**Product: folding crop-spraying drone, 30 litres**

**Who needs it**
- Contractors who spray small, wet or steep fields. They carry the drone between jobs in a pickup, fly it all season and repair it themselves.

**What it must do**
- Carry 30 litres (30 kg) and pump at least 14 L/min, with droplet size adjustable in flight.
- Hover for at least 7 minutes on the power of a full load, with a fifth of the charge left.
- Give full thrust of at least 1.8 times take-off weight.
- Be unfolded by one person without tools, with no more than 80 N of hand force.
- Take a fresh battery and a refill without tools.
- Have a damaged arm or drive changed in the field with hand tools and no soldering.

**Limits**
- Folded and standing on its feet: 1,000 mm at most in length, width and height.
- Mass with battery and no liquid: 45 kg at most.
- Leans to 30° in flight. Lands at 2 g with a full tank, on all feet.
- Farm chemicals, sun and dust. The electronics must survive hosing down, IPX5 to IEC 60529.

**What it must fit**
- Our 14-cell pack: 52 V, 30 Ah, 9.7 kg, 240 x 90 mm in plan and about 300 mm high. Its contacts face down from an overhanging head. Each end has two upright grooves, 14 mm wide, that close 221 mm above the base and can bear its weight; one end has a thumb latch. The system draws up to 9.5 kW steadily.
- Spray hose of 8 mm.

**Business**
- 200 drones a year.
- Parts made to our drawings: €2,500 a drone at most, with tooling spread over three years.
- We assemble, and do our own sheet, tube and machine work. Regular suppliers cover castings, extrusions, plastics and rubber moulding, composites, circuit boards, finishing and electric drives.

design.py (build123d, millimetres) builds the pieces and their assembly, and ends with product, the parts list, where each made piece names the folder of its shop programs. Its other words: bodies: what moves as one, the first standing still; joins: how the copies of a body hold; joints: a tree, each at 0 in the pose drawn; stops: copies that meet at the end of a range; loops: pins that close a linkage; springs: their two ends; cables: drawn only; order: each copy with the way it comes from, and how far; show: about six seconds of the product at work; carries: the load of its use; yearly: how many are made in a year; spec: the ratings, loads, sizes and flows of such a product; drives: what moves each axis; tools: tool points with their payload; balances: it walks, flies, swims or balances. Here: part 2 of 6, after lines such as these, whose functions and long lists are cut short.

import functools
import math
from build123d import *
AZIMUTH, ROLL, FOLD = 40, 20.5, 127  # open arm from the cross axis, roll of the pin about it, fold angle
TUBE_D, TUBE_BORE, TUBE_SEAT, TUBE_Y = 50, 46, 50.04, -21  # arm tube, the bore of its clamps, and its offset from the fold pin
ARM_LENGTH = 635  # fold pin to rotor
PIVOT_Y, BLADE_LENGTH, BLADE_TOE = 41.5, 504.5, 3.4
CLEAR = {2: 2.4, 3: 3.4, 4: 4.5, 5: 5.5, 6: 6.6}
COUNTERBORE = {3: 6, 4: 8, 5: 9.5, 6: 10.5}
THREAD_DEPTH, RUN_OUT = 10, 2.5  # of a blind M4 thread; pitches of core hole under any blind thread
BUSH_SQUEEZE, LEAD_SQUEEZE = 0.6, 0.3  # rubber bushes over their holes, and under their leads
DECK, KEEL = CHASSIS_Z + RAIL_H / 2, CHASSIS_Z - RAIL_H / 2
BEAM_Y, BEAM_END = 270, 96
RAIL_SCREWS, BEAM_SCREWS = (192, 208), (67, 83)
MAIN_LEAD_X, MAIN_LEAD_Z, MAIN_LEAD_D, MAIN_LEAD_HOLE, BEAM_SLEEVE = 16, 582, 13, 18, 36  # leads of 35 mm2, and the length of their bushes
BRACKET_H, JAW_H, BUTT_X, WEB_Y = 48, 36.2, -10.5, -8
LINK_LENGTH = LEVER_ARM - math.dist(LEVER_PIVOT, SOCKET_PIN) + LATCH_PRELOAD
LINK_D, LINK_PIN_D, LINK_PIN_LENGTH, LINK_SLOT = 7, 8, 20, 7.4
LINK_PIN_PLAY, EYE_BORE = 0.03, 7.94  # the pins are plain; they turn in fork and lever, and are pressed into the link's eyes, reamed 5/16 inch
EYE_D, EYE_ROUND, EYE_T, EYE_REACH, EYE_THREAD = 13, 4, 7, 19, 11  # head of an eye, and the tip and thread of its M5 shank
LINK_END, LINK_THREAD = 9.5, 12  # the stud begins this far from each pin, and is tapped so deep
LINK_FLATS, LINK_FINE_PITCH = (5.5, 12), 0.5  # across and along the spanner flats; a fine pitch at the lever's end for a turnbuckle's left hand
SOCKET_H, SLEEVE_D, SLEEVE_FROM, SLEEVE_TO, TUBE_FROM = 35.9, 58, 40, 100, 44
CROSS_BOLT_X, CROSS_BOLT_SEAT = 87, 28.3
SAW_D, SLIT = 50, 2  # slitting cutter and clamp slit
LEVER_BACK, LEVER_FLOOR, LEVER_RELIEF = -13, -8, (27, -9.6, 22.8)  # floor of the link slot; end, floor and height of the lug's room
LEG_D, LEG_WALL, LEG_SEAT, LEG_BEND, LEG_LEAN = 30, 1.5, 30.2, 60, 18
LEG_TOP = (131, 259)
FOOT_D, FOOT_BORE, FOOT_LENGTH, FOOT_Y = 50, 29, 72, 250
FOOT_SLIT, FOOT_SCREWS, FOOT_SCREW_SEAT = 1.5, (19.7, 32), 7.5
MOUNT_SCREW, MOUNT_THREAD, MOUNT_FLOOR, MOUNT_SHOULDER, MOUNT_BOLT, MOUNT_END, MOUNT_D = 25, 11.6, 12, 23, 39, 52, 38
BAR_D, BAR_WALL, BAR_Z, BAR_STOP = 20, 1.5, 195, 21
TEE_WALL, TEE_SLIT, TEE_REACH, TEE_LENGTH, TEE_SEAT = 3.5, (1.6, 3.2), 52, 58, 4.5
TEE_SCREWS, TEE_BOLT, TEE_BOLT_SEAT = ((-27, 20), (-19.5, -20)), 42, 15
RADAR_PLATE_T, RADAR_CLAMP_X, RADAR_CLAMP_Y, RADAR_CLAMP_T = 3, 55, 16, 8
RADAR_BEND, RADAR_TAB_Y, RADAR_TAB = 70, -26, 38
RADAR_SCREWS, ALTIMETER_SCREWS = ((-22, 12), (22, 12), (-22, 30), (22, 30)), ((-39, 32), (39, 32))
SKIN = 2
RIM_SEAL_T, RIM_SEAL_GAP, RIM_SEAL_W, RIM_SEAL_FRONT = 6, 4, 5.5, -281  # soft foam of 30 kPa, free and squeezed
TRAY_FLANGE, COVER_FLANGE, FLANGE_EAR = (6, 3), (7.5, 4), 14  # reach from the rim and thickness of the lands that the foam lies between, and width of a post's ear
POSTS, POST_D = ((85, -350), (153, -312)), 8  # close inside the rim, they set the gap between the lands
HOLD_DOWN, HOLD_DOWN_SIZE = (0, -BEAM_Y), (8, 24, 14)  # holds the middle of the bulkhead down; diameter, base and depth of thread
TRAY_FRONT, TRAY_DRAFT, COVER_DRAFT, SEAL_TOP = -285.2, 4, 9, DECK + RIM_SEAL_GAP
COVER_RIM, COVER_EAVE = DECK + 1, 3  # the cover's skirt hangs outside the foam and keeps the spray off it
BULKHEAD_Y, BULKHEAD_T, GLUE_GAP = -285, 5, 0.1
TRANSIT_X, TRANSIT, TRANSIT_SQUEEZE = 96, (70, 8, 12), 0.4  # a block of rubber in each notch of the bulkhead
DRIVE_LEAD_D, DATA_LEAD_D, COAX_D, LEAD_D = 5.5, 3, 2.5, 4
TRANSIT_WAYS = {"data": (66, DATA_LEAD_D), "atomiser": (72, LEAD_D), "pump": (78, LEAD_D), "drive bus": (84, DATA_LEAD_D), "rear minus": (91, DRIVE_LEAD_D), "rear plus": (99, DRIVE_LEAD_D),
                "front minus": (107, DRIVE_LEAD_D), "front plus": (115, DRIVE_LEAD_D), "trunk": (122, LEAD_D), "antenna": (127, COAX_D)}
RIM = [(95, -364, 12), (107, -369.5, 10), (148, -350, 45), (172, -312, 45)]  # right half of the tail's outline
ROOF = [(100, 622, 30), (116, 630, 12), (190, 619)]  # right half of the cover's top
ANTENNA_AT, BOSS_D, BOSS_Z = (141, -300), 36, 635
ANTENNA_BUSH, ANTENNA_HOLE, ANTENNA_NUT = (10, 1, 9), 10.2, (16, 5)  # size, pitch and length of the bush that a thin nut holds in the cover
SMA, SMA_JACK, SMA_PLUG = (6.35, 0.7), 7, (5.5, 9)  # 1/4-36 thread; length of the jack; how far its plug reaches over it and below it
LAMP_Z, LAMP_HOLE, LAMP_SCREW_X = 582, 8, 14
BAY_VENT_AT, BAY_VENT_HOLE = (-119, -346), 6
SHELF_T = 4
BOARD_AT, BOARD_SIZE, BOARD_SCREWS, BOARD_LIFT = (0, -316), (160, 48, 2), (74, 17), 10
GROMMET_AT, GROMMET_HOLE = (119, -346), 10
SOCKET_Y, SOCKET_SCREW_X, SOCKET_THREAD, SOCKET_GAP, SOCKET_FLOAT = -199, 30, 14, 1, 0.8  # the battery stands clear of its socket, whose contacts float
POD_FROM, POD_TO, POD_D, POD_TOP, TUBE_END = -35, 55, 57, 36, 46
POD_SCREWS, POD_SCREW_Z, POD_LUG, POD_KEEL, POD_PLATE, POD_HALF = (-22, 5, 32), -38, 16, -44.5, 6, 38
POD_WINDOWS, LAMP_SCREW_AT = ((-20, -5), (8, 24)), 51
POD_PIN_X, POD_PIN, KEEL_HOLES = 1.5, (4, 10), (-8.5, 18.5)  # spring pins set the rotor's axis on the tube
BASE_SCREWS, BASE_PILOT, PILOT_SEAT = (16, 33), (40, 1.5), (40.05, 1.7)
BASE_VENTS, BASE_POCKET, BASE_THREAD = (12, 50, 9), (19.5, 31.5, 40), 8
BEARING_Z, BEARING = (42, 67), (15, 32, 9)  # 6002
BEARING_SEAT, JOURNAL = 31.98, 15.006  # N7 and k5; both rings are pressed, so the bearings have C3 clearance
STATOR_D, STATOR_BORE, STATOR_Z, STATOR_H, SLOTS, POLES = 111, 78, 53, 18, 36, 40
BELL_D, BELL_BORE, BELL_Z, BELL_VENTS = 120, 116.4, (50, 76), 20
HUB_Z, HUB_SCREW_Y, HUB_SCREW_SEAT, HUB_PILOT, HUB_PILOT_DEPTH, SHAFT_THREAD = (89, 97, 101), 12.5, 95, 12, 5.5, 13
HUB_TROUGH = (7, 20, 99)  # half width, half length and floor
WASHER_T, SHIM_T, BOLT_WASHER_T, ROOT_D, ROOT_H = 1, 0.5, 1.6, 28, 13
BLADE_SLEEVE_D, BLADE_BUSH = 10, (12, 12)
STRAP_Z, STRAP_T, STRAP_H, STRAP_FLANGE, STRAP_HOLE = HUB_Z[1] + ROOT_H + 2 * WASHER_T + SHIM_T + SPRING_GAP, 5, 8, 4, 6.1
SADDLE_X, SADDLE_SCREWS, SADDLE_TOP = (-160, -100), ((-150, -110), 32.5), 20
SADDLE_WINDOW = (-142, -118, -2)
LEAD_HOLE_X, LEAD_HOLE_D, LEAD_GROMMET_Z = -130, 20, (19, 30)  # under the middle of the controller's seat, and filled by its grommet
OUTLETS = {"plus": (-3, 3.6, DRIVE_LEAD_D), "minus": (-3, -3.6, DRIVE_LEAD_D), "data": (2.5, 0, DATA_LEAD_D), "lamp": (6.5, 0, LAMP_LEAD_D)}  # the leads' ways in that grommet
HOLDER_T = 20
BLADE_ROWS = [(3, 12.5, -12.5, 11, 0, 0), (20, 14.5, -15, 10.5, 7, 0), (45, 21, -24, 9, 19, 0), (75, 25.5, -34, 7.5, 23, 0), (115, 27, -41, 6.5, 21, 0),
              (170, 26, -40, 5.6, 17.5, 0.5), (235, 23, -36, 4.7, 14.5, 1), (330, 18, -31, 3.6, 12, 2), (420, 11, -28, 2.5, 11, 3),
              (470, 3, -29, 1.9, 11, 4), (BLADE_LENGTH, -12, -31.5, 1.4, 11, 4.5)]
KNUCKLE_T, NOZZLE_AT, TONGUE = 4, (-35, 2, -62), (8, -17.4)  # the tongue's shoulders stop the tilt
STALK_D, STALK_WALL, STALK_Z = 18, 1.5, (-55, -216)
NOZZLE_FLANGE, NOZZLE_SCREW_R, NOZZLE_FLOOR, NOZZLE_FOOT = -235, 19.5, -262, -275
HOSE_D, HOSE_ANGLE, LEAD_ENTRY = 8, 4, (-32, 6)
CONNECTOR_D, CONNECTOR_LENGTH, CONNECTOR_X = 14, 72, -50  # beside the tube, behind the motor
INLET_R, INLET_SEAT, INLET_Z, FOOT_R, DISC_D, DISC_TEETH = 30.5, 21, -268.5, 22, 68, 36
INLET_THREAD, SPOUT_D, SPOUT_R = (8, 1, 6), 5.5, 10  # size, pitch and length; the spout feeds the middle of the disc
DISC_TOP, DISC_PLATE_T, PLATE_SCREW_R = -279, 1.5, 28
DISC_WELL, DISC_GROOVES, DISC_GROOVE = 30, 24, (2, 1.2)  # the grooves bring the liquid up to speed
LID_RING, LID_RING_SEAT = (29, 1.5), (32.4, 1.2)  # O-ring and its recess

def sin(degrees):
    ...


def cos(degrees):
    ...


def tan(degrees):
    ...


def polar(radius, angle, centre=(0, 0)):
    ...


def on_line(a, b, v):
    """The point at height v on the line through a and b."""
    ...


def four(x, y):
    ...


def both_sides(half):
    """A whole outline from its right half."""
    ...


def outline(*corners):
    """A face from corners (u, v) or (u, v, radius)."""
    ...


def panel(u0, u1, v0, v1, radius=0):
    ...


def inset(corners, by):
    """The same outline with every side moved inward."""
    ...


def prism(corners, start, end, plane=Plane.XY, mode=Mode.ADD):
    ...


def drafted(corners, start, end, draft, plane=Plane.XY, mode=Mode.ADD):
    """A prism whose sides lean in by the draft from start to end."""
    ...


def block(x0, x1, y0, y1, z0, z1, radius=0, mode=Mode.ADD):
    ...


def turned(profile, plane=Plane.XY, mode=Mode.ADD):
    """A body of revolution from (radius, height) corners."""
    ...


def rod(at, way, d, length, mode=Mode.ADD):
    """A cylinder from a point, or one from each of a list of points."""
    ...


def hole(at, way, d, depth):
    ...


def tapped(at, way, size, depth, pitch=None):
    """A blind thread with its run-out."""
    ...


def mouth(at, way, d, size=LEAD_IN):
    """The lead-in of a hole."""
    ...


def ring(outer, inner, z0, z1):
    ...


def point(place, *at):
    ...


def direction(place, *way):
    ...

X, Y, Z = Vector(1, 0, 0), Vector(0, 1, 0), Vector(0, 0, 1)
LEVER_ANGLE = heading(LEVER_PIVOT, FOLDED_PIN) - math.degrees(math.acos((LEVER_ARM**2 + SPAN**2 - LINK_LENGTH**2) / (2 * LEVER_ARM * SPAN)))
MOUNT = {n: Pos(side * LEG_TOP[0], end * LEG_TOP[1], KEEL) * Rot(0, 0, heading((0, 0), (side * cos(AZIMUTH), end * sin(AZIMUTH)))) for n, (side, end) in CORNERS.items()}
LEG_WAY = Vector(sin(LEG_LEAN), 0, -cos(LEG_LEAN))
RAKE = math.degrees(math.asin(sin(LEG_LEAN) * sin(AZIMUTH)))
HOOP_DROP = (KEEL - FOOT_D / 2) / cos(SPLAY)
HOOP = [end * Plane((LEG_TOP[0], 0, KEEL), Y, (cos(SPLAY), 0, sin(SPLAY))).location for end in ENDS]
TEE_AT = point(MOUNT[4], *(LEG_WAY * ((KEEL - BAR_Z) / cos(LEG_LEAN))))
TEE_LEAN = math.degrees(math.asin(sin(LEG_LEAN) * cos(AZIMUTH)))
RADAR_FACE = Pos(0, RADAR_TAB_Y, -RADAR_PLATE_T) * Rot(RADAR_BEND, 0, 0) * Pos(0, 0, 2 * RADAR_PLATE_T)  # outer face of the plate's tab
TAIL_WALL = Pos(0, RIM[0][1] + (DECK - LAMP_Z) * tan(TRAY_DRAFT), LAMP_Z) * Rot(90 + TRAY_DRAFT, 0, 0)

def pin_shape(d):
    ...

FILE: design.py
def make_hinge_pin(d):
    with BuildPart() as pin:
        turned(pin_shape(d))
        tapped((0, 0, -BRACKET_H), Z, 4, THREAD_DEPTH)
    return pin.part


def chamfered_bar(d, z0, z1, c=0.5):
    return [(0, z0), (d / 2 - c, z0), (d / 2, z0 + c), (d / 2, z1 - c), (d / 2 - c, z1), (0, z1)]


LINK_PIN_SHAPE = chamfered_bar(LINK_PIN_D - LINK_PIN_PLAY, -LINK_PIN_LENGTH / 2, LINK_PIN_LENGTH / 2)
LINK_SHAPE = chamfered_bar(LINK_D, LINK_END, LINK_LENGTH - LINK_END, 0.3)
EYE_SHAPE = [(0, -EYE_D / 2), (EYE_D / 2, -EYE_D / 2, EYE_ROUND), (EYE_D / 2, EYE_D / 2, EYE_ROUND), (2.5, EYE_D / 2), (2.5, EYE_REACH - 0.5), (2, EYE_REACH), (0, EYE_REACH)]


def make_link_pin():
    """Dead centre bends it with 170 MPa."""
    with BuildPart() as pin:
        turned(LINK_PIN_SHAPE)
    return pin.part


def make_link_eye():
    with BuildPart() as eye:
        turned(EYE_SHAPE)
        for s in (1, -1):
            block(s * EYE_T / 2, s * EYE_D, -EYE_D, EYE_D, -EYE_D, EYE_D, mode=Mode.SUBTRACT)
        hole((-EYE_T, 0, 0), X, EYE_BORE, 2 * EYE_T)
    return eye.part


def make_link_stud():
    """M5 at the socket's end and M5 x 0.5 at the lever's: one turn of the flats sets the latch by 0.3."""
    across, along = LINK_FLATS
    with BuildPart() as stud:
        turned(LINK_SHAPE)
        tapped((0, 0, LINK_END), Z, 5, LINK_THREAD)
        tapped((0, 0, LINK_LENGTH - LINK_END), -Z, 5, LINK_THREAD, LINK_FINE_PITCH)
        for s in (1, -1):
            block(s * across / 2, s * LINK_D, -LINK_D, LINK_D, (LINK_LENGTH - along) / 2, (LINK_LENGTH + along) / 2, mode=Mode.SUBTRACT)
    return stud.part


SPRING_BRIDGE, SPRING_HOOK = (16, LEVER_BACK + 0.05), polar(13.2, 182 - LEVER_ANGLE)
SPRING_COILS, SPRING_PITCH, SPRING_END = 7, 1.25, 11  # on each side, from the lever's ear inward


def make_lever_spring():
    """A double torsion spring: its bridge lies on the lever's back, its legs hook on the bracket's cheeks.
    It is wound 10 degrees from free with the arm folded, 108 with the arm nearly open, and 83 with the lever shut, which it then holds with 0.31 N m."""
    inner = SPRING_END - SPRING_COILS * SPRING_PITCH
    with BuildPart() as spring:
        for s in (1, -1):
            turned(ring(9.6, 6.6, s * inner, s * SPRING_END))
            for start, end in (((0, -4.1, s * (inner + 0.7)), (*SPRING_BRIDGE, s * (inner + 0.7))), ((*polar(4.1, 200 - LEVER_ANGLE), s * 10.3), (*SPRING_HOOK, s * 10.3))):
                rod(start, Vector(end) - Vector(start), 1.2, math.dist(start, end))
            rod((*SPRING_HOOK, s * 9.5), Z * s, 1.3, 13)
        rod((*SPRING_BRIDGE, -5), Z, 1.3, 10)
    return spring.part


def make_arm_tube():
    """For the right arms. The holes for the mount's pins and the leads are drilled in one jig with the cross bolt's"""
    across, up = Vector(0, cos(ROLL), -sin(ROLL)), Vector(0, sin(ROLL), cos(ROLL))
    with BuildPart() as tube:
        rod((TUBE_FROM, 0, 0), X, TUBE_D, ARM_LENGTH + TUBE_END - TUBE_FROM)
        hole((TUBE_FROM, 0, 0), X, TUBE_BORE, ARM_LENGTH + TUBE_END)
        hole((CROSS_BOLT_X, 0, -TUBE_D), Z, CLEAR[4], 2 * TUBE_D)
        hole(X * (ARM_LENGTH + POD_PIN_X) - across * TUBE_D, across, POD_PIN[0], 2 * TUBE_D)
        hole((ARM_LENGTH + LEAD_HOLE_X, 0, 0), up, LEAD_HOLE_D, TUBE_D)
    return tube.part


def make_arm_tube_left():
    with BuildPart() as tube:
        add(mirror(make_arm_tube(), Plane.XZ, mode=Mode.PRIVATE))
    return tube.part


def make_blade_holder():
    with BuildPart() as holder:
        with BuildSketch():
            add(outline((-90, 140, 12), (-104, 80, 4), (-72, -42, 2), (20, -42, 4), (44, -16, 4), (62, 140, 10)))
            add(outline((-78, 128, 2), (-86, 88, 2), (48, 88, 2), (51, 128, 2)), mode=Mode.SUBTRACT)
            Circle(TUBE_D / 2 - 1, mode=Mode.SUBTRACT)
            with PolarLocations(TUBE_D / 2 + 1, 5, 90, 225):
                add(outline((-4, -2), (8, -7, 1), (8, 7, 1), (-4, 2)), mode=Mode.SUBTRACT)
            add(outline((10, -19), (70, -23), (70, 23), (10, 19)), mode=Mode.SUBTRACT)
        extrude(amount=HOLDER_T)
    return holder.part


# ---------------------------------------------------------------- motor pod
def mount_section():
    """The extrusion that the motor mount is cut from."""
    with BuildSketch(mode=Mode.PRIVATE) as section:
        Circle(POD_D / 2)
        add([outline(*both_sides([(23.5, 0), (23.5, POD_TOP - POD_PLATE, 5.2), (POD_HALF, POD_TOP - POD_PLATE), (POD_HALF, POD_TOP)])), outline(*panel(-POD_LUG / 2, POD_LUG / 2, POD_KEEL, 0, 1))])
        fillet([v for v in section.vertices() if abs(math.hypot(v.X, v.Y) - POD_D / 2) < 0.01 and abs(v.Y) > 1], 5.2)
        Circle(TUBE_D / 2 - 0.3, mode=Mode.SUBTRACT)
    return section.face()


def make_motor_mount():
    with BuildPart() as mount:
        extrude(Plane.YZ.offset(POD_FROM) * mount_section(), amount=POD_TO - POD_FROM, dir=X)
        prism([(POD_FROM, -28.7), (-23, -POD_HALF), (23, -POD_HALF), (POD_TO, -28.7), (POD_TO, 28.7), (23, POD_HALF), (-23, POD_HALF), (POD_FROM, 28.7)], -60, 60, mode=Mode.INTERSECT)
        prism([(POD_FROM, -28.7), (POD_SCREWS[0] - 6.5, -28.7, 5.2), (POD_SCREWS[0] - 6.5, POD_KEEL, 2), (POD_SCREWS[2] + 6.5, POD_KEEL, 2), (POD_SCREWS[2] + 6.5, -28.7, 5.2), (POD_TO, -28.7), (POD_TO, 40), (POD_FROM, 40)], -40, 40, Plane.XZ, Mode.INTERSECT)
        hole((POD_FROM, 0, 0), X, TUBE_SEAT, POD_TO - POD_FROM)
        mouth((POD_FROM, 0, 0), X, TUBE_SEAT)
        for x0, x1 in POD_WINDOWS:
            prism(panel(x0, x1, -17, 19, 4.2), -40, 40, Plane.XZ, Mode.SUBTRACT)
        block(POD_FROM, POD_TO, -SLIT / 2, SLIT / 2, POD_KEEL, -20, mode=Mode.SUBTRACT)
        hole((0, 0, POD_TOP), -Z, *PILOT_SEAT)
        for x, y in four(*BASE_SCREWS):
            hole((x, y, POD_TOP), -Z, CLEAR[4], 7)
        for x in POD_SCREWS:
            hole((x, 0, POD_SCREW_Z), Y, 4, POD_LUG)
            hole((x, 0, POD_SCREW_Z), -Y, CLEAR[4], POD_LUG)
        hole((LAMP_SCREW_AT, -POD_D, 0), Y, CLEAR[3], 2 * POD_D)
        hole((POD_PIN_X, -POD_D, 0), Y, POD_PIN[0], 2 * POD_D)
        hole([(x, -POD_LUG, POD_SCREW_Z) for x in KEEL_HOLES], Y, CLEAR[3], 2 * POD_LUG)
    return mount.part


BASE_OUTSIDE = [(BASE_PILOT[0] / 2 - 0.4, POD_TOP - BASE_PILOT[1]), (BASE_PILOT[0] / 2, POD_TOP - BASE_PILOT[1] + 0.4), (BASE_PILOT[0] / 2, POD_TOP), (42, POD_TOP), (BELL_D / 2, 46), (BELL_D / 2, 48.5), (41, 48.5), (41, STATOR_Z),
                (STATOR_BORE / 2 - 0.02, STATOR_Z), (STATOR_BORE / 2 - 0.02, 71.5), (STATOR_BORE / 2 - 0.5, 72), (BASE_POCKET[0], 72), (BASE_POCKET[0], BEARING_Z[1] + BEARING[2])]
BASE_INSIDE = [(BEARING_SEAT / 2 + 0.5, BEARING_Z[1] + BEARING[2]), (BEARING_SEAT / 2, BEARING_Z[1] + BEARING[2] - 0.5), (BEARING_SEAT / 2, BEARING_Z[1]), (14, BEARING_Z[1]), (14, BEARING_Z[0] + BEARING[2]),
               (BEARING_SEAT / 2, BEARING_Z[0] + BEARING[2]), (BEARING_SEAT / 2, POD_TOP - BASE_PILOT[1] + 0.5), (BEARING_SEAT / 2 + 0.5, POD_TOP - BASE_PILOT[1])]


def make_motor_base():
    with BuildPart() as base:
        turned(BASE_OUTSIDE + BASE_INSIDE)
        turned(ring(2 * BASE_POCKET[1], 2 * BASE_POCKET[0], BASE_POCKET[2], 72), mode=Mode.SUBTRACT)
        with PolarLocations(BASE_VENTS[1], BASE_VENTS[0]):
            Hole(BASE_VENTS[2] / 2)
        for x, y in four(*BASE_SCREWS):
            tapped((x, y, POD_TOP), Z, 4, BASE_THREAD)
    return base.part


@functools.cache
def make_stator():
    with BuildPart() as stator:
        with BuildSketch(Plane.XY.offset(STATOR_Z)):
            Circle(STATOR_D / 2)
            Circle(STATOR_BORE / 2, mode=Mode.SUBTRACT)
            with PolarLocations(0, SLOTS):
                add(outline((42.5, -1.9), (54, -2.9), (54, -0.8), (57, -0.8), (57, 0.8), (54, 0.8), (54, 2.9), (42.5, 1.9)), mode=Mode.SUBTRACT)
        extrude(amount=STATOR_H)
    return stator.part


def make_winding():
    """The coils' heads stand out above and below the teeth."""
    with BuildPart() as winding:
        for z0, z1 in ((STATOR_Z - 3.5, STATOR_Z), (STATOR_Z + STATOR_H, STATOR_Z + STATOR_H + 4.5)):
            with BuildSketch(Plane.XY.offset(z0)):
                with PolarLocations(0, SLOTS, 180 / SLOTS):
                    add(outline((42, -3.2), (54, -4.2), (54, 4.2), (42, 3.2)))
                Circle(43.5)
                Circle(41.5, mode=Mode.SUBTRACT)
            extrude(amount=z1 - z0)
        with Locations((0, 0, STATOR_Z + STATOR_H / 2)), PolarLocations(48, SLOTS):
            Box(10, 3.6, STATOR_H)
    return winding.part


def make_magnet_ring():
    with BuildPart() as rotor:
        turned(ring(BELL_D, BELL_BORE, *BELL_Z))
        with Locations((0, 0, STATOR_Z + STATOR_H / 2)), PolarLocations(STATOR_D / 2 + 2, POLES):
            Box(3, 7.2, STATOR_H + 1)
    return rotor.part


BELL_OUTSIDE = [(BELL_BORE / 2 - 0.42, 72), (BELL_BORE / 2 - 0.02, 72.4), (BELL_BORE / 2 - 0.02, BELL_Z[1]), (BELL_D / 2, BELL_Z[1]), (BELL_D / 2, 78.5), (55, 86), (24, HUB_Z[0])]
BELL_INSIDE = [(HUB_PILOT / 2, HUB_Z[0]), (HUB_PILOT / 2, 84), (20, 84), (52, 82.5), (56.3, 77), (56.3, 72)]
BELL_VENT = panel(52.6, 57.8, -7, 7, 2.1)
VENT_FLOOR = 79


def make_bell():
    """With its magnet ring, shaft and hub it is balanced in two planes to G6.3, by epoxy putty under the crown and inside the ring's rim."""
    with BuildPart() as bell:
        turned(BELL_OUTSIDE + BELL_INSIDE)
        with BuildSketch(Plane.XY.offset(VENT_FLOOR)):
            with PolarLocations(0, BELL_VENTS):
                add(outline(*BELL_VENT))
        extrude(amount=12, mode=Mode.SUBTRACT)
        with Locations((0, HUB_SCREW_Y), (0, -HUB_SCREW_Y)):
            Hole(CLEAR[5] / 2)
    return bell.part


SHAFT_SHAPE = [(0, BEARING_Z[0] + 0.2), (JOURNAL / 2 - 0.5, BEARING_Z[0] + 0.2), (JOURNAL / 2, BEARING_Z[0] + 0.7), (JOURNAL / 2, BEARING_Z[1] + BEARING[2]), (9.5, BEARING_Z[1] + BEARING[2]), (9.5, 78), (18, 78), (18, 84),
               (HUB_PILOT / 2 - 0.02, 84), (HUB_PILOT / 2 - 0.02, 93.5), (HUB_PILOT / 2 - 0.5, 94), (0, 94)]


def make_rotor_shaft():
    with BuildPart() as shaft:
        turned(SHAFT_SHAPE)
        tapped((0, 0, SHAFT_SHAPE[0][1]), Z, 6, SHAFT_THREAD)
        tapped((0, 0, SHAFT_SHAPE[-1][1]), -Z, 6, SHAFT_THREAD)
        hole([(0, s * HUB_SCREW_Y, HUB_Z[0]) for s in (1, -1)], -Z, 5, 12)
    return shaft.part


SPACER_SHAPE = ring(19, BEARING[0] + 0.1, BEARING_Z[0] + BEARING[2], BEARING_Z[1])
BLADE_SLEEVE_SHAPE = ring(BLADE_SLEEVE_D - 0.06, STRAP_HOLE, HUB_Z[1], STRAP_Z)


def make_bearing_spacer():
    """Between the inner rings, so that the thrust screw's pull doesn't pass through the balls."""
    with BuildPart() as spacer:
        turned(SPACER_SHAPE)
    return spacer.part


def make_blade_sleeve():
    with BuildPart() as sleeve:
        turned(BLADE_SLEEVE_SHAPE)
    return sleeve.part


def make_propeller_hub():
    with BuildPart() as hub:
        block(-ROOT_D / 2, ROOT_D / 2, -PIVOT_Y - ROOT_D / 2, PIVOT_Y + ROOT_D / 2, HUB_Z[0], HUB_Z[1], ROOT_D / 2)
        block(-ROOT_D / 2, ROOT_D / 2, -22, 22, HUB_Z[1], HUB_Z[2])
        block(-HUB_TROUGH[0], HUB_TROUGH[0], -HUB_TROUGH[1], HUB_TROUGH[1], HUB_TROUGH[2], HUB_Z[2], 6.5, Mode.SUBTRACT)
        hole((0, 0, HUB_Z[0]), Z, HUB_PILOT, HUB_PILOT_DEPTH)
        Hole(CLEAR[6] / 2)
        for s in (1, -1):
            hole((0, s * PIVOT_Y, HUB_Z[0]), Z, 6, 20)
            hole((0, s * HUB_SCREW_Y, HUB_Z[0]), Z, CLEAR[5], 20)
            hole((0, s * HUB_SCREW_Y, HUB_SCREW_SEAT), Z, COUNTERBORE[5], 20)
    return hub.part


def make_blade_strap():
    with BuildPart() as strap:
        block(-12, 12, -PIVOT_Y - 12, PIVOT_Y + 12, 0, STRAP_FLANGE, 12)
        block(-9, 9, -PIVOT_Y - 10.5, PIVOT_Y + 10.5, STRAP_FLANGE, STRAP_H, 9)
        block(-6.5, 6.5, -PIVOT_Y - 8, PIVOT_Y + 8, STRAP_T, STRAP_H, 6.5, Mode.SUBTRACT)
        with Locations((0, PIVOT_Y), (0, -PIVOT_Y)):
            Hole(STRAP_HOLE / 2)
    return strap.part


def aerofoil(radius, lead, trail, thick, angle, rise):
    """A cambered section; the root's is a plain oval."""
    camber = min(radius / 100, 1) * 0.4
    sides = []
    for s in (1, -1):
        spots = []
        for t in (0, 0.03, 0.12, 0.3, 0.55, 0.8, 1):
            depth = thick * (2.6 * math.sqrt(t) * (1 - t) * camber / 0.4 + 2 * math.sqrt(t * (1 - t)) * (1 - camber / 0.4))
            y = lead + (trail - lead) * t
            spots.append(Vector(radius, y, rise + y * tan(angle) + s * (0.3 + (depth / 2) * (1 - 0.6 / thick)) + camber * thick * 4 * t * (1 - t) / 2))
        sides.append(spots)
    top, under = (Edge.make_spline(spots, parameters=[0, 0.12, 0.26, 0.45, 0.66, 0.85, 1]) for spots in sides)
    return Wire([top, Edge.make_line(sides[0][-1], sides[1][-1]), under, Edge.make_line(sides[1][0], sides[0][0])])


def blade_row(radius):
    """The table's values at any radius, on a smooth curve through its rows."""
    rows = BLADE_ROWS
    k = max(i for i in range(len(rows) - 1) if rows[i][0] <= radius + 1e-6)
    before, a, b, after = rows[max(k - 1, 0)], rows[k], rows[k + 1], rows[min(k + 2, len(rows) - 1)]
    h = b[0] - a[0]
    t = (radius - a[0]) / h
    return [(1 + 2 * t) * (1 - t) ** 2 * p + t * t * (3 - 2 * t) * q + t * (1 - t) * h * ((1 - t) * (q - o) / (b[0] - before[0]) - t * (r - p) / (after[0] - a[0])) for o, p, q, r in zip(before, a, b, after)]


@functools.cache
def make_blade():
    """43 x 14 inch, for the anticlockwise rotors."""
    with BuildPart() as blade:
        add(Solid.make_loft([aerofoil(*blade_row(BLADE_ROWS[0][0] + (BLADE_LENGTH - BLADE_ROWS[0][0]) * (1 - cos(9 * k)) / 2 * 0.6 + (BLADE_LENGTH - BLADE_ROWS[0][0]) * k / 20 * 0.4)) for k in range(21)]))
        Cylinder(ROOT_D / 2, ROOT_H)
        Hole(BLADE_BUSH[0] / 2)
    return blade.part


def make_blade_clockwise():
    with BuildPart() as blade:
        add(mirror(make_blade(), Plane.XZ, mode=Mode.PRIVATE))
    return blade.part


def make_speed_controller():
    with BuildPart() as case:
        prism(both_sides([(24, 26), (29, 30), (29, 42), (24, 48)]), -190, -66, Plane.YZ)
        prism(both_sides([(20, 27), (28, 31), (28, POD_TOP - 1)]), -66, POD_FROM - 1, Plane.YZ)
        prism(both_sides([(22, 30), (24, 38), (18, 45)]), -66, -62, Plane.YZ)
        block(*SADDLE_X, -26, 26, SADDLE_TOP + 1, 27)
        for x in SADDLE_SCREWS[0]:
            block(x - 6, x + 6, -SADDLE_SCREWS[1] - 4.5, SADDLE_SCREWS[1] + 4.5, SADDLE_TOP + 1, SADDLE_TOP + 6, 3)
            for s in (1, -1):
                hole((x, s * SADDLE_SCREWS[1], SADDLE_TOP), Z, CLEAR[3], 7)
        hole((-200, 0, 0), X, TUBE_D, 200)
        hole((LEAD_HOLE_X, 0, 0), Z, LEAD_HOLE_D, LEAD_GROMMET_Z[1])
        rod([(-80, s * 24.5, 43) for s in (1, -1)], Z, 6, 7)
        with Locations((-81, 0, 50)), GridLocations(0, 6, 1, 7):
            Box(22, 2, 8)
        wave = [(3 * (k % 2), 8 * k - 24) for k in range(7)]
        with BuildSketch(Plane.XY.offset(47)):
            with Locations((-158, 0)), GridLocations(7, 0, 9, 1):
                add(outline(*wave, *[(u + 2.2, v) for u, v in reversed(wave)]))
        extrude(amount=10)
    return case.part


def make_controller_grommet():
    """Moulded onto the controller's leads. It seals the tube's hole and keeps them off the carbon."""
    low, high = LEAD_GROMMET_Z
    with BuildPart() as grommet:
        turned(chamfered_bar(LEAD_HOLE_D + BUSH_SQUEEZE, low, high, 1))
        for x, y, d in OUTLETS.values():
            hole((x, y, low), Z, d - LEAD_SQUEEZE, high - low)
    return grommet.part


def saddle_section():
    y = SADDLE_SCREWS[1] + 4.5
    return both_sides([(POD_D / 2, -POD_D / 2, POD_D / 2), (POD_D / 2, SADDLE_TOP - 6, 1), (y, SADDLE_TOP - 6, 0.5), (y, SADDLE_TOP, 0.5), (TUBE_D / 2, SADDLE_TOP, 0.5), (TUBE_D / 2, -TUBE_D / 2, TUBE_D / 2)])


def make_controller_saddle():
    with BuildPart() as saddle:
        prism(saddle_section(), *SADDLE_X, Plane.YZ)
        block(*SADDLE_WINDOW[:2], -40, 40, -40, SADDLE_WINDOW[2], mode=Mode.SUBTRACT)
        for x in SADDLE_SCREWS[0]:
            for s in (1, -1):
                hole((x, s * SADDLE_SCREWS[1], SADDLE_TOP), -Z, 3, 7)
    return saddle.part


LAMP_REFLECTOR = [(17, 0), (14, 7, 1), (0, 7)]


def make_arm_lamp():
    """The body with its LEDs and reflector, which plugs the clamp's bore."""
    with BuildPart() as lamp:
        turned([(0, -8), (TUBE_D / 2 - 0.1, -8), (TUBE_D / 2 - 0.1, 0), *LAMP_REFLECTOR])
        for s in (1, -1):
            hole((0, s * TUBE_D / 2, LAMP_SCREW_AT - POD_TO), -Y * s, 3, 9)
    return lamp.part


def make_arm_lens():
    with BuildPart() as lens:
        turned([(27.5, 0), (27.5, 3), (23, 4), (21, 16, 5), (0, 17), *LAMP_REFLECTOR[::-1]])
        with Locations((0, 0, 9)), PolarLocations(21.5, 10):
            Box(3, 2, 10)
        block(18, 31, -9, 9, 3.5, 9, 3)  # tab for the finger
    return lens.part


# ---------------------------------------------------------------- nozzle
KNUCKLE_X = NOZZLE_AT[0] + TONGUE[0] / 2  # the face that the stalk's tongue bears on
KNUCKLE_Z = (POD_SCREW_Z + 5, POD_SCREW_Z - 9, NOZZLE_AT[2] - 12)
KNUCKLE_Y = (-POD_LUG / 2 - KNUCKLE_T, -POD_LUG / 2, 2 * NOZZLE_AT[1] + POD_LUG / 2 + KNUCKLE_T)


def make_nozzle_knuckle():
    (back, front, tip), (top, step, low), end = KNUCKLE_Y, KNUCKLE_Z, POD_SCREWS[1] + 8
    with BuildPart() as knuckle:
        prism([(KNUCKLE_X, low), (KNUCKLE_X + 14, low), (end, step), (end, top), (KNUCKLE_X, top)], -front, -back, Plane.XZ)
        block(KNUCKLE_X, KNUCKLE_X + KNUCKLE_T, front, tip, low, step)
        hole((KNUCKLE_X, *NOZZLE_AT[1:]), X, CLEAR[6], KNUCKLE_T)
        for x in POD_SCREWS[:2]:
            hole((x, front, POD_SCREW_Z), -Y, CLEAR[4], KNUCKLE_T)
    return knuckle.part


HEAD_OUTSIDE = [(0, 11), (11, 11, 10), (11, -94), (10, -95)]
HEAD_INSIDE = [(STALK_D / 2 + 0.03, -95), (STALK_D / 2 + 0.03, STALK_Z[0]), (4, STALK_Z[0]), (4, -24), (0, -24)]


def make_stalk_head():
    with BuildPart() as head:
        turned(HEAD_OUTSIDE + HEAD_INSIDE)
        for s in (1, -1):
            block(s * TONGUE[0] / 2, s * 20, -20, 20, TONGUE[1], 20, mode=Mode.SUBTRACT)
        hole((-20, 0, 0), X, CLEAR[6], 40)
        hole((0, 0, LEAD_ENTRY[0]), -X, LEAD_ENTRY[1], 20)
    return head.part


def make_stalk():
    with BuildPart() as stalk:
        turned(ring(STALK_D, STALK_D - 2 * STALK_WALL, STALK_Z[1], STALK_Z[0]))
    return stalk.part


LID_OUTSIDE = [(11.5, -198), (12, -199), (12, -204), (16.5, -214), (16.5, NOZZLE_FLANGE + 4), (23, NOZZLE_FLANGE + 4), (23, NOZZLE_FLANGE)]
LID_RECESS = [(LID_RING_SEAT[0] / 2, NOZZLE_FLANGE), (LID_RING_SEAT[0] / 2, NOZZLE_FLANGE + LID_RING_SEAT[1])]
LID_INSIDE = [(14.5, LID_RECESS[1][1]), (14.5, -221), (5, -221), (5, STALK_Z[1]), (STALK_D / 2 + 0.03, STALK_Z[1]), (STALK_D / 2 + 0.03, LID_OUTSIDE[0][1])]
BODY_OUTSIDE = [(23, NOZZLE_FLANGE), (23, NOZZLE_FLANGE - 5), (16, NOZZLE_FLANGE - 5), (16, NOZZLE_FLOOR), (FOOT_R, NOZZLE_FLOOR), (FOOT_R, NOZZLE_FOOT)]
BODY_INSIDE = [(5, NOZZLE_FOOT), (5, NOZZLE_FOOT + 4), (2.5, NOZZLE_FOOT + 4), (2.5, NOZZLE_FLOOR), (14.1, NOZZLE_FLOOR), (14.1, NOZZLE_FLANGE)]
NOZZLE_SCREWS = [polar(NOZZLE_SCREW_R, a) for a in (0, 120, 240)]
INLET, MOTOR_SCREW_Y, MOTOR_SCREW_SEAT = (-INLET_SEAT, 0, INLET_Z), 9.5, NOZZLE_FLOOR - 5.5

def make_nozzle_lid():
    with BuildPart() as lid:
        turned(LID_OUTSIDE + LID_RECESS + LID_INSIDE)
        for x, y in NOZZLE_SCREWS:
            hole((x, y, NOZZLE_FLANGE), Z, CLEAR[3], 4)
    return lid.part


def make_nozzle_body():
    size, pitch, length = INLET_THREAD
    with BuildPart() as body:
        turned(BODY_OUTSIDE + BODY_INSIDE)
        for x, y in NOZZLE_SCREWS:
            hole((x, y, NOZZLE_FLANGE), -Z, 3, 5)
        block(-FOOT_R, -INLET_SEAT, -FOOT_R, FOOT_R, NOZZLE_FOOT, NOZZLE_FLOOR, mode=Mode.SUBTRACT)
        hole(INLET, X, size, length + 1.5 * pitch)
        hole(INLET, X, size - pitch, INLET_SEAT - SPOUT_R)
        hole((-SPOUT_R, 0, NOZZLE_FOOT), Z, SPOUT_D, INLET_Z - NOZZLE_FOOT + SPOUT_D / 2)
        for s in (1, -1):
            hole((0, s * MOTOR_SCREW_Y, NOZZLE_FOOT), Z, CLEAR[3], NOZZLE_FLOOR - NOZZLE_FOOT)
            hole((0, s * MOTOR_SCREW_Y, NOZZLE_FOOT), Z, COUNTERBORE[3], MOTOR_SCREW_SEAT - NOZZLE_FOOT)
    return body.part


DISC_FOOT = DISC_TOP - 13
DISC_SHAPE = [(2, DISC_TOP - DISC_GROOVE[1]), (DISC_WELL / 2, DISC_TOP - DISC_GROOVE[1]), (DISC_WELL / 2, DISC_TOP), (DISC_D / 2, DISC_TOP), (DISC_D / 2, DISC_TOP - 3.5), (8.5, DISC_TOP - 6), (8.5, DISC_FOOT), (2, DISC_FOOT)]
DISC_SCREW_Z, SHAFT_FLAT, SHAFT_END, NOTCH_D = DISC_TOP - 9.5, 1.6, 6.5, 4
PLATE_SCREWS = [polar(PLATE_SCREW_R, 180 / DISC_GROOVES + 90 * k) for k in range(4)]


def make_atomiser_disc():
    """The spout fills its well, and the liquid leaves through the grooves under the plate."""
    with BuildPart() as disc:
        turned(DISC_SHAPE)
        with Locations((0, 0, DISC_TOP)), PolarLocations(DISC_D / 4, DISC_GROOVES):
            Box(DISC_D / 2 + 2, DISC_GROOVE[0], 2 * DISC_GROOVE[1], mode=Mode.SUBTRACT)
        hole([(x, y, DISC_TOP) for x, y in PLATE_SCREWS], -Z, 2, 6)
        hole((-DISC_D, 0, DISC_SCREW_Z), X, 3, 2 * DISC_D)
    return disc.part


def make_atomiser_plate():
    with BuildPart() as plate:
        with BuildSketch():
            Circle(DISC_D / 2)
            Circle(DISC_WELL / 2, mode=Mode.SUBTRACT)
            with PolarLocations(DISC_D / 2 + 0.3, DISC_TEETH, 180 / DISC_GROOVES):
                Circle(NOTCH_D / 2, mode=Mode.SUBTRACT)
            with Locations(*PLATE_SCREWS):
                Circle(CLEAR[2] / 2, mode=Mode.SUBTRACT)
        extrude(amount=DISC_PLATE_T)
    return plate.part


def make_atomiser_motor():
    with BuildPart() as motor:
        turned(chamfered_bar(28, NOZZLE_FLOOR, NOZZLE_FLOOR + 36))
        hole((0, 0, NOZZLE_FLOOR), Z, 4.1, 30)
        for s in (1, -1):
            hole((0, s * MOTOR_SCREW_Y, NOZZLE_FLOOR), Z, 3, 6)
    return motor.part


def make_atomiser_shaft():
    with BuildPart() as shaft:
        turned(chamfered_bar(3.98, DISC_FOOT - SHAFT_END, NOZZLE_FLOOR + 29.9, 0.3))  # its end is threaded M4 for the nut under the disc
        block(SHAFT_FLAT, 3, -3, 3, DISC_SCREW_Z - 2, DISC_SCREW_Z + 2, mode=Mode.SUBTRACT)
    return shaft.part


def make_lead_connector():
    """Plug and socket of the atomiser's lead, screwed together."""
    r, half = CONNECTOR_D / 2, CONNECTOR_LENGTH / 2
    with BuildPart() as connector:
        turned([(0, -half), (2.8, -half), (3.5, -15), (6, -14, 1), (6, -6), (r, -6), (r, 6), (6, 6), (6, 14, 1), (3.5, 15), (2.8, half), (0, half)])
    return connector.part


COLLAR, COLLAR_Z = (14, 9.6, 3), (15.5, 68.5)


def make_hose_fitting():
    """Swivel elbow with a check valve and a push-in socket for 8 mm hose; its stud points to +x."""
    (size, _, length), seat, r = INLET_THREAD, INLET_R - INLET_SEAT, SPOUT_D / 2
    with BuildPart() as fitting:
        turned([(0, -5.5), (5.5, -5.5, 3), (5.5, 19.5), (4, 19.5), (4, 38), (7, 38), (7, 43), (5.5, 46), (5.5, 55), (7, 58), (7, 68.5), (5.5, 68.5), (5.5, 72), (4, 72), (4, 54), (r, 54), (r, -r), (0, -r)])
        for z in COLLAR_Z:
            turned(ring(*COLLAR[:2], z, z + COLLAR[2]), mode=Mode.SUBTRACT)
        rod((4.5, 0, 0), X, size, seat + length - 4.5)
        prism([polar(10 / math.sqrt(3), a) for a in range(0, 360, 60)], seat - 3.5, seat, Plane.YZ)
        hole((0, 0, 0), X, SPOUT_D, seat + length)
    return fitting.part


# ---------------------------------------------------------------- landing gear
def make_leg_mount():
    with BuildPart() as mount:
        block(-31, 31, -21, 21, -40, 0, 8)
        rod(LEG_WAY * MOUNT_SHOULDER, LEG_WAY, 120, 40, Mode.SUBTRACT)
        rod(LEG_WAY * MOUNT_SHOULDER, LEG_WAY, MOUNT_D, MOUNT_END - MOUNT_SHOULDER)
        hole(LEG_WAY * MOUNT_FLOOR, LEG_WAY, LEG_SEAT, MOUNT_END)
        mouth(LEG_WAY * MOUNT_END, -LEG_WAY, LEG_SEAT)
        hole(LEG_WAY * MOUNT_BOLT - Y * MOUNT_D, Y, CLEAR[5], 2 * MOUNT_D)
        for s in (1, -1):
            tapped((s * MOUNT_SCREW, 0, 0), -Z, 6, MOUNT_THREAD)
    return mount.part


HOOP_ENDS = [Vector(s * (LEG_TOP[1] + MOUNT_FLOOR * sin(RAKE)), -MOUNT_FLOOR * cos(RAKE)) for s in (-1, 1)]
HOOP_BOLTS = [(point(place, *(LEG_WAY * MOUNT_BOLT)), direction(place, 0, 1, 0)) for place in (HOOP[0].inverse() * MOUNT[n] for n in (4, 1))]


def make_landing_hoop():
    heel = LEG_TOP[1] + HOOP_DROP * tan(RAKE)
    with BuildPart() as hoop:
        with BuildLine() as path:
            FilletPolyline(HOOP_ENDS[0], (-heel, -HOOP_DROP), (heel, -HOOP_DROP), HOOP_ENDS[1], radius=LEG_BEND)
        with BuildSketch(Plane(HOOP_ENDS[0], z_dir=(-sin(RAKE), -cos(RAKE), 0))):
            Circle(LEG_D / 2)
            Circle(LEG_D / 2 - LEG_WALL, mode=Mode.SUBTRACT)
        sweep(path=path.wire())
        for at, way in HOOP_BOLTS:
            hole(at - way * LEG_D, way, CLEAR[5], 2 * LEG_D)
    return hoop.part


def make_foot():
    """Slit along its inner side, and drawn shut by a screw in each end rib."""
    half, rib = FOOT_LENGTH / 2, FOOT_LENGTH / 9
    ribs = [corner for k in range(5) for corner in ((FOOT_D / 2 - 5, 2 * k * rib - half - 1), (FOOT_D / 2, 2 * k * rib - half, 2.5), (FOOT_D / 2, (2 * k + 1) * rib - half, 2.5), (FOOT_D / 2 - 5, (2 * k + 1) * rib - half + 1))]
    with BuildPart() as foot:
        turned([(FOOT_BORE / 2, -half - 1), *ribs, (FOOT_BORE / 2, half + 1)])
        block(-FOOT_SLIT / 2, FOOT_SLIT / 2, 0, FOOT_D, -FOOT_LENGTH, FOOT_LENGTH, mode=Mode.SUBTRACT)
        for z in (FOOT_SCREWS[1], -FOOT_SCREWS[1]):
            hole((-FOOT_D, FOOT_SCREWS[0], z), X, CLEAR[3], 2 * FOOT_D)
            for s in (1, -1):
                hole((s * FOOT_SCREW_SEAT, FOOT_SCREWS[0], z), X * s, COUNTERBORE[3] + 0.5, FOOT_D)
    return foot.part


BAR_HALF = round(TEE_AT.X - BAR_STOP, 1)


def make_crossbar():
    with BuildPart() as bar:
        rod((-BAR_HALF, 0, 0), X, BAR_D, 2 * BAR_HALF)
        hole((-BAR_HALF, 0, 0), X, BAR_D - 2 * BAR_WALL, 2 * BAR_HALF)
        with Locations((TEE_AT.X - TEE_BOLT, 0), (TEE_BOLT - TEE_AT.X, 0)):
            Hole(CLEAR[3] / 2)
    return bar.part


TEE_LEG = Vector(-sin(TEE_LEAN), cos(TEE_LEAN), 0)


def tee_core():
    """The crossbar's socket and the slit."""
    with BuildPart() as core:
        turned([(0, 0), (BAR_D / 2 + 0.1, 0), (BAR_D / 2 + 0.1, 18), (BAR_D / 2 + 0.66, 80), (0, 80)], Plane((0, 0, 0), Z, -X))
        prism([(0, -TEE_SLIT[0] / 2), (0, TEE_SLIT[0] / 2), (-80, TEE_SLIT[1] / 2), (-80, -TEE_SLIT[1] / 2)], -36, 36, Plane.XZ)
    return core.part


def make_crossbar_tee(cored=True):
    """Wraps the leg, and is slit on the crossbar's side."""
    leg = [polar(r, 90 + TEE_LEAN + a, polar(25, TEE_LEAN + b)) for r, a, b in ((TEE_LENGTH / 2, 180, 0), (TEE_LENGTH / 2, 0, 0), (TEE_LENGTH / 2, 180, 180))]
    plan = [leg[0], leg[1], polar(35, 180 + TEE_LEAN, polar(TEE_LENGTH / 2, 90 + TEE_LEAN)), (-TEE_REACH, 30), (-TEE_REACH, -30), leg[2]]
    with BuildPart() as tee:
        rod(TEE_LEG * -40, TEE_LEG, LEG_D + 2 * TEE_WALL, 80)
        rod((0, 0, 0), -X, BAR_D + 2 * TEE_WALL, TEE_REACH + 5)
        for s in (1, -1):
            drafted([(-10, 26), (-30, 26, 5), (-40, 10), (-34, -10), (-23, -26.5, 5), (-5, -26.5)], 0, s * TEE_SEAT, 2)
            turned([(0, 0), (4.2, 0), (3.8, s * TEE_BOLT_SEAT), (0, s * TEE_BOLT_SEAT)], Plane.XY.shift_origin((-TEE_BOLT, 0, 0)))
        prism(plan, -20, 20, mode=Mode.INTERSECT)
        if cored:
            add(tee_core(), mode=Mode.SUBTRACT)
            hole(TEE_LEG * -40, TEE_LEG, LEG_D, 80)
        with Locations(*TEE_SCREWS, (-TEE_BOLT, 0)):
            Hole(CLEAR[3] / 2)
    return tee.part


RADAR_PLATE_OUTLINE = both_sides([(32, RADAR_TAB_Y), (32, -21), (62, -21, 3), (62, 21, 3), (45, 21), (45, 38, 4), (33, 38, 4), (31, 27)])


def make_radar_plate():
    t = RADAR_PLATE_T
    with BuildPart() as plate:
        prism(RADAR_PLATE_OUTLINE, 0, t)
        revolve(Plane.XZ.offset(-RADAR_TAB_Y) * outline(*panel(-32, 32, 0, t)), Axis((0, RADAR_TAB_Y, -t), X), RADAR_BEND)
        prism([(-32, 0), (-32, -RADAR_TAB, 4), (32, -RADAR_TAB, 4), (32, 0)], -t, 0, Plane(RADAR_FACE))
        for x, y in RADAR_SCREWS:
            hole(point(RADAR_FACE, x, -y, 0), direction(RADAR_FACE, 0, 0, -1), CLEAR[3], t)
        for x, y in four(RADAR_CLAMP_X, RADAR_CLAMP_Y):
            hole((x, y, 0), Z, 3, t)
        for x, y in ALTIMETER_SCREWS:
            hole((x, y, 0), Z, CLEAR[3], t)
    return plate.part


RADAR_CLAMP_FOOT = (0.5 - BAR_D / 2, 6.5 - BAR_D / 2)


def make_radar_clamp():
    r, (z0, z1) = BAR_D / 2, RADAR_CLAMP_FOOT
    with BuildPart() as clamp:
        prism(both_sides([(r, r, r), (r, z0), (RADAR_CLAMP_Y + 4.5, z0), (RADAR_CLAMP_Y + 4.5, z1), (r + 3, z1), (r + 3, r + 3, r + 3)]), 0, RADAR_CLAMP_T)
        for s in (1, -1):
            hole((s * RADAR_CLAMP_Y, z0, RADAR_CLAMP_T / 2), Y, CLEAR[3], z1 - z0)
    return clamp.part


RADAR_CENTRE = -9


def make_radar():
    with BuildPart() as radar:
        block(-35, 35, RADAR_CENTRE - 35, RADAR_CENTRE + 35, 8, 20, 3)
        block(-31, 31, RADAR_CENTRE - 31, RADAR_CENTRE + 33, 0, 8, 6)
        block(-31, 31, RADAR_CENTRE - 31, RADAR_CENTRE + 29, 19, 20, 5, Mode.SUBTRACT)
        for x, y in RADAR_SCREWS:
            hole((x, -y, 0), Z, 3, 7)
    return radar.part


def make_radome():
    with BuildPart() as radome:
        block(-31, 31, RADAR_CENTRE - 31, RADAR_CENTRE + 29, 19, 20.3, 5)
    return radome.part


def make_altimeter():
    with BuildPart() as radar:
        block(-44, 44, -20, 37, -8, 0, 5)
        block(-38, 38, -18, 34, -18, -8, 8)
        for x, y in ALTIMETER_SCREWS:
            hole((x, y, 0), -Z, 3, 7)
    return radar.part


# ---------------------------------------------------------------- covers
TRAY_PLAN = both_sides(RIM + [(172.5, TRAY_FRONT, 9)])


def tray_form(by):
    """The tray's outside, or with the wall's thickness its inside."""
    with BuildPart() as form:
        drafted(inset(TRAY_PLAN, by), DECK, KEEL + by, TRAY_DRAFT)
        fillet(form.faces().sort_by(Axis.Z)[0].edges(), 5 - by)
        loft([Plane.XY.offset(z + by) * outline(*inset(panel(-x, x, -400, y), -by * 0.4)) for z, x, y in ((KEEL - 1, 52, -341), (KEEL + 13, 38, -353))], ruled=True, mode=Mode.SUBTRACT)
        if not by:
            fillet(form.edges(Select.NEW), 2.5)
    return form.part


POST_AT = [(s * x, y) for x, y in POSTS for s in (1, -1)]
ANTENNAS = [(s * ANTENNA_AT[0], ANTENNA_AT[1]) for s in (1, -1)]
BOARD_POSTS = [(BOARD_AT[0] + x, BOARD_AT[1] + y) for x, y in four(*BOARD_SCREWS)]
FLOOR_HOLES = ((BOARD_POSTS, CLEAR[3]), (POST_AT, CLEAR[4]), ([GROMMET_AT], GROMMET_HOLE), ([BAY_VENT_AT], BAY_VENT_HOLE))


def make_tray():
    with BuildPart() as tray:
        add(tray_form(0))
        add(tray_form(SKIN), mode=Mode.SUBTRACT)
        for spots, d in FLOOR_HOLES:
            hole([(x, y, KEEL) for x, y in spots], Z, d, SKIN + 1)
        for x, d in ((0, LAMP_HOLE), (LAMP_SCREW_X, CLEAR[2]), (-LAMP_SCREW_X, CLEAR[2])):
            hole(point(TAIL_WALL, x, 0, 1), direction(TAIL_WALL, 0, 0, -1), d, SKIN + 2)
        hole([(s * MAIN_LEAD_X, TRAY_FRONT, MAIN_LEAD_Z) for s in (1, -1)], -Y, MAIN_LEAD_HOLE, 8)
    return tray.part


def make_tray_flange():
    """Bonded inside the rim, on a jig that stands on the tray's floor."""
    reach, t = TRAY_FLANGE
    with BuildPart() as flange:
        with BuildSketch():
            add(outline(*inset(TRAY_PLAN, SKIN + t * tan(TRAY_DRAFT) + GLUE_GAP)))
            add(outline(*inset(TRAY_PLAN, reach)), mode=Mode.SUBTRACT)
        extrude(amount=t)
    return flange.part


COVER_SIDE, COVER_FRONT = (174, -262, 40), [(168, -238, 20), (150, -216, 14), (112, -216, 20), (100, -219, 20), (72, -219, 12), (62, -215, 10), (46, -227, 10)]
SKIRT = inset(both_sides([*RIM, COVER_SIDE, *COVER_FRONT]), -COVER_EAVE)[:len(RIM) + 1]
COVER_PLAN = both_sides(SKIRT + COVER_FRONT)


def cover_form(by):
    roof = both_sides(ROOF[:2] + [ROOF[2], (ROOF[2][0], DECK - 10)])
    with BuildPart() as form:
        drafted(inset(COVER_PLAN, by), COVER_RIM, BOSS_Z, COVER_DRAFT)
        prism(inset(roof, by), 200, 400, Plane.XZ, Mode.INTERSECT)
        fillet([e for e in form.edges() if min(v.Z for v in e.vertices()) > DECK + 5 and e.length < 200 and not (e.geom_type == GeomType.LINE and e.length > 60 and abs((e @ 0).X - (e @ 1).X) < 0.01)], 4 - by)
        for x, y in ANTENNAS:
            turned([(0, 610), (BOSS_D / 2 + 1.3 - by, 610), (BOSS_D / 2 - by, BOSS_Z - by, 2.5 - by), (0, BOSS_Z - by)], Plane.XY.shift_origin((x, y, 0)))
    return form.part


def make_cover():
    with BuildPart() as cover:
        add(cover_form(0))
        add(cover_form(SKIN), mode=Mode.SUBTRACT)
        hole([(x, y, BOSS_Z) for x, y in ANTENNAS], -Z, ANTENNA_HOLE, SKIN + 1)
    return cover.part


def make_cover_flange():
    """Bonded inside the skirt, from one end of the bulkhead round to the other. The posts hang from its ears."""
    (reach, t), plan = COVER_FLANGE, both_sides([*SKIRT[:-1], SKIRT[-1][:2]])
    with BuildPart() as flange:
        with BuildSketch():
            add(outline(*plan))
            add(outline(*inset(plan, COVER_EAVE + reach)), mode=Mode.SUBTRACT)
            for (x, y), outward in zip(POST_AT, (270, 270, 0, 180)):
                with Locations(polar(FLANGE_EAR, outward, (x, y))):
                    SlotCenterToCenter(2 * FLANGE_EAR, FLANGE_EAR, outward)
            add(outline(*inset(plan, SKIN + (SEAL_TOP + t - COVER_RIM) * tan(COVER_DRAFT) + GLUE_GAP)), mode=Mode.INTERSECT)
            add(outline(*panel(-200, 200, BULKHEAD_Y - BULKHEAD_T / 2 - GLUE_GAP, 0)), mode=Mode.SUBTRACT)
            with Locations(*POST_AT):
                Circle(CLEAR[4] / 2, mode=Mode.SUBTRACT)
        extrude(amount=t)
    return flange.part


def make_rim_seal():
    """Stuck on the tray's rim and flange and, in front, on the frame; the cover's flange and bulkhead press it."""
    edge = both_sides(RIM + [(*on_line(RIM[-1], COVER_SIDE, RIM_SEAL_FRONT), 2)])
    window = both_sides(RIM + [(*on_line(RIM[-1], COVER_SIDE, TRAY_FRONT), 12)])
    with BuildPart() as seal:
        with BuildSketch():
            add(outline(*edge))
            add(outline(*inset(window, RIM_SEAL_W)), mode=Mode.SUBTRACT)
        extrude(amount=RIM_SEAL_T)
    return seal.part


def make_bulkhead():
    """Bonded across the cover, it shuts the bay off from the cable wells. It is drawn flat, with its foot at y = 0."""
    wall, roof = SKIN + GLUE_GAP, [(x, z - SEAL_TOP, *radius) for x, z, *radius in ROOF]
    side = on_line(*SKIRT[-2:], BULKHEAD_Y - BULKHEAD_T / 2)[0] - (SEAL_TOP - COVER_RIM) * tan(COVER_DRAFT)
    eave = Axis((*roof[1][:2], 0), (roof[2][0] - roof[1][0], roof[2][1] - roof[1][1], 0)).intersect(Axis((side, 0, 0), (-sin(COVER_DRAFT), cos(COVER_DRAFT), 0)))
    with BuildPart() as bulkhead:
        with BuildSketch():
            add(outline(*inset(both_sides([*roof[:2], (eave.X, eave.Y, 4.5), (side + wall * tan(COVER_DRAFT), -wall)]), wall)))
            with Locations((TRANSIT_X, 0), (-TRANSIT_X, 0)):
                RectangleRounded(TRANSIT[0] - TRANSIT_SQUEEZE, 2 * (TRANSIT[2] - TRANSIT_SQUEEZE), 3, mode=Mode.SUBTRACT)
        extrude(amount=BULKHEAD_T)
    return bulkhead.part


def make_transit(ways):
    """The leads are laid in through knife cuts, which the bulkhead presses shut and which aren't drawn."""
    w, t, h = TRANSIT
    with BuildPart() as transit:
        prism([(-w / 2, 0), (w / 2, 0), (w / 2, h, 3), (-w / 2, h, 3)], -t / 2, t / 2, Plane.XZ)
        for x, d in (TRANSIT_WAYS[way] for way in ways):
            hole((x - TRANSIT_X, -t, h / 2), Y, d - LEAD_SQUEEZE, 2 * t)
    return transit.part


POST_SHAPE = chamfered_bar(POST_D, KEEL + SKIN, SEAL_TOP, 0.3)


def make_cover_post():
    with BuildPart() as post:
        turned(POST_SHAPE)
        tapped((0, 0, KEEL + SKIN), Z, 4, THREAD_DEPTH)
        tapped((0, 0, SEAL_TOP), -Z, 4, THREAD_DEPTH)
    return post.part


def make_cover_standoff():
    """Bonded under the roof, it stands on the end beam."""
    (d, base, depth), top = HOLD_DOWN_SIZE, ROOF[0][1] - SKIN - GLUE_GAP
    with BuildPart() as standoff:
        turned([(0, DECK), (d / 2, DECK), (d / 2, top - 2, 2), (base / 2, top - 2), (base / 2, top), (0, top)])
        tapped((0, 0, DECK), Z, 4, depth)
    return standoff.part


JACK_END = -ANTENNA_BUSH[2] - SMA_JACK


def make_antenna():
    """The two kinds share one case. Its bush ends in an SMA jack"""
    (size, _, length), jack = ANTENNA_BUSH, SMA[0] / 2
    with BuildPart() as antenna:
        turned([(0, JACK_END), (jack, JACK_END), (jack, -length), (size / 2, -length), (size / 2, 0), (15.5, 0), (14.5, 19, 3), (0, 19)])
    return antenna.part


def make_antenna_plug():
    over, below = SMA_PLUG
    with BuildPart() as plug:
        prism([polar(8 / math.sqrt(3), a) for a in range(0, 360, 60)], -2.5, over)
        rod((0, 0, 0), -Z, COAX_D + 2, below)
        hole((0, 0, 0), Z, SMA[0], over)
    return plug.part


def make_shelf(tongue=True):
    """Carries the tray; the tail's has a tongue for the battery socket."""
    screws = [(BOARD_POSTS, 3), ([(s * x, -BEAM_Y) for s in (1, -1) for x in BEAM_SCREWS], 5), ([HOLD_DOWN], 4), ([(s * SOCKET_SCREW_X, SOCKET_Y) for s in (1, -1)], 5)]
    with BuildPart() as shelf:
        with BuildSketch():
            add(outline(*both_sides([(84, -338, 6), *([(90, -262, 6), (46, -226, 10), (46, -188, 6)] if tongue else [(90, -256, 6)])])))
            for spots, size in screws[:3 + tongue]:
                with Locations(*spots):
                    Circle(CLEAR[size] / 2, mode=Mode.SUBTRACT)
        extrude(amount=SHELF_T)
    return shelf.part


def make_nose_shelf():
    return make_shelf(False)
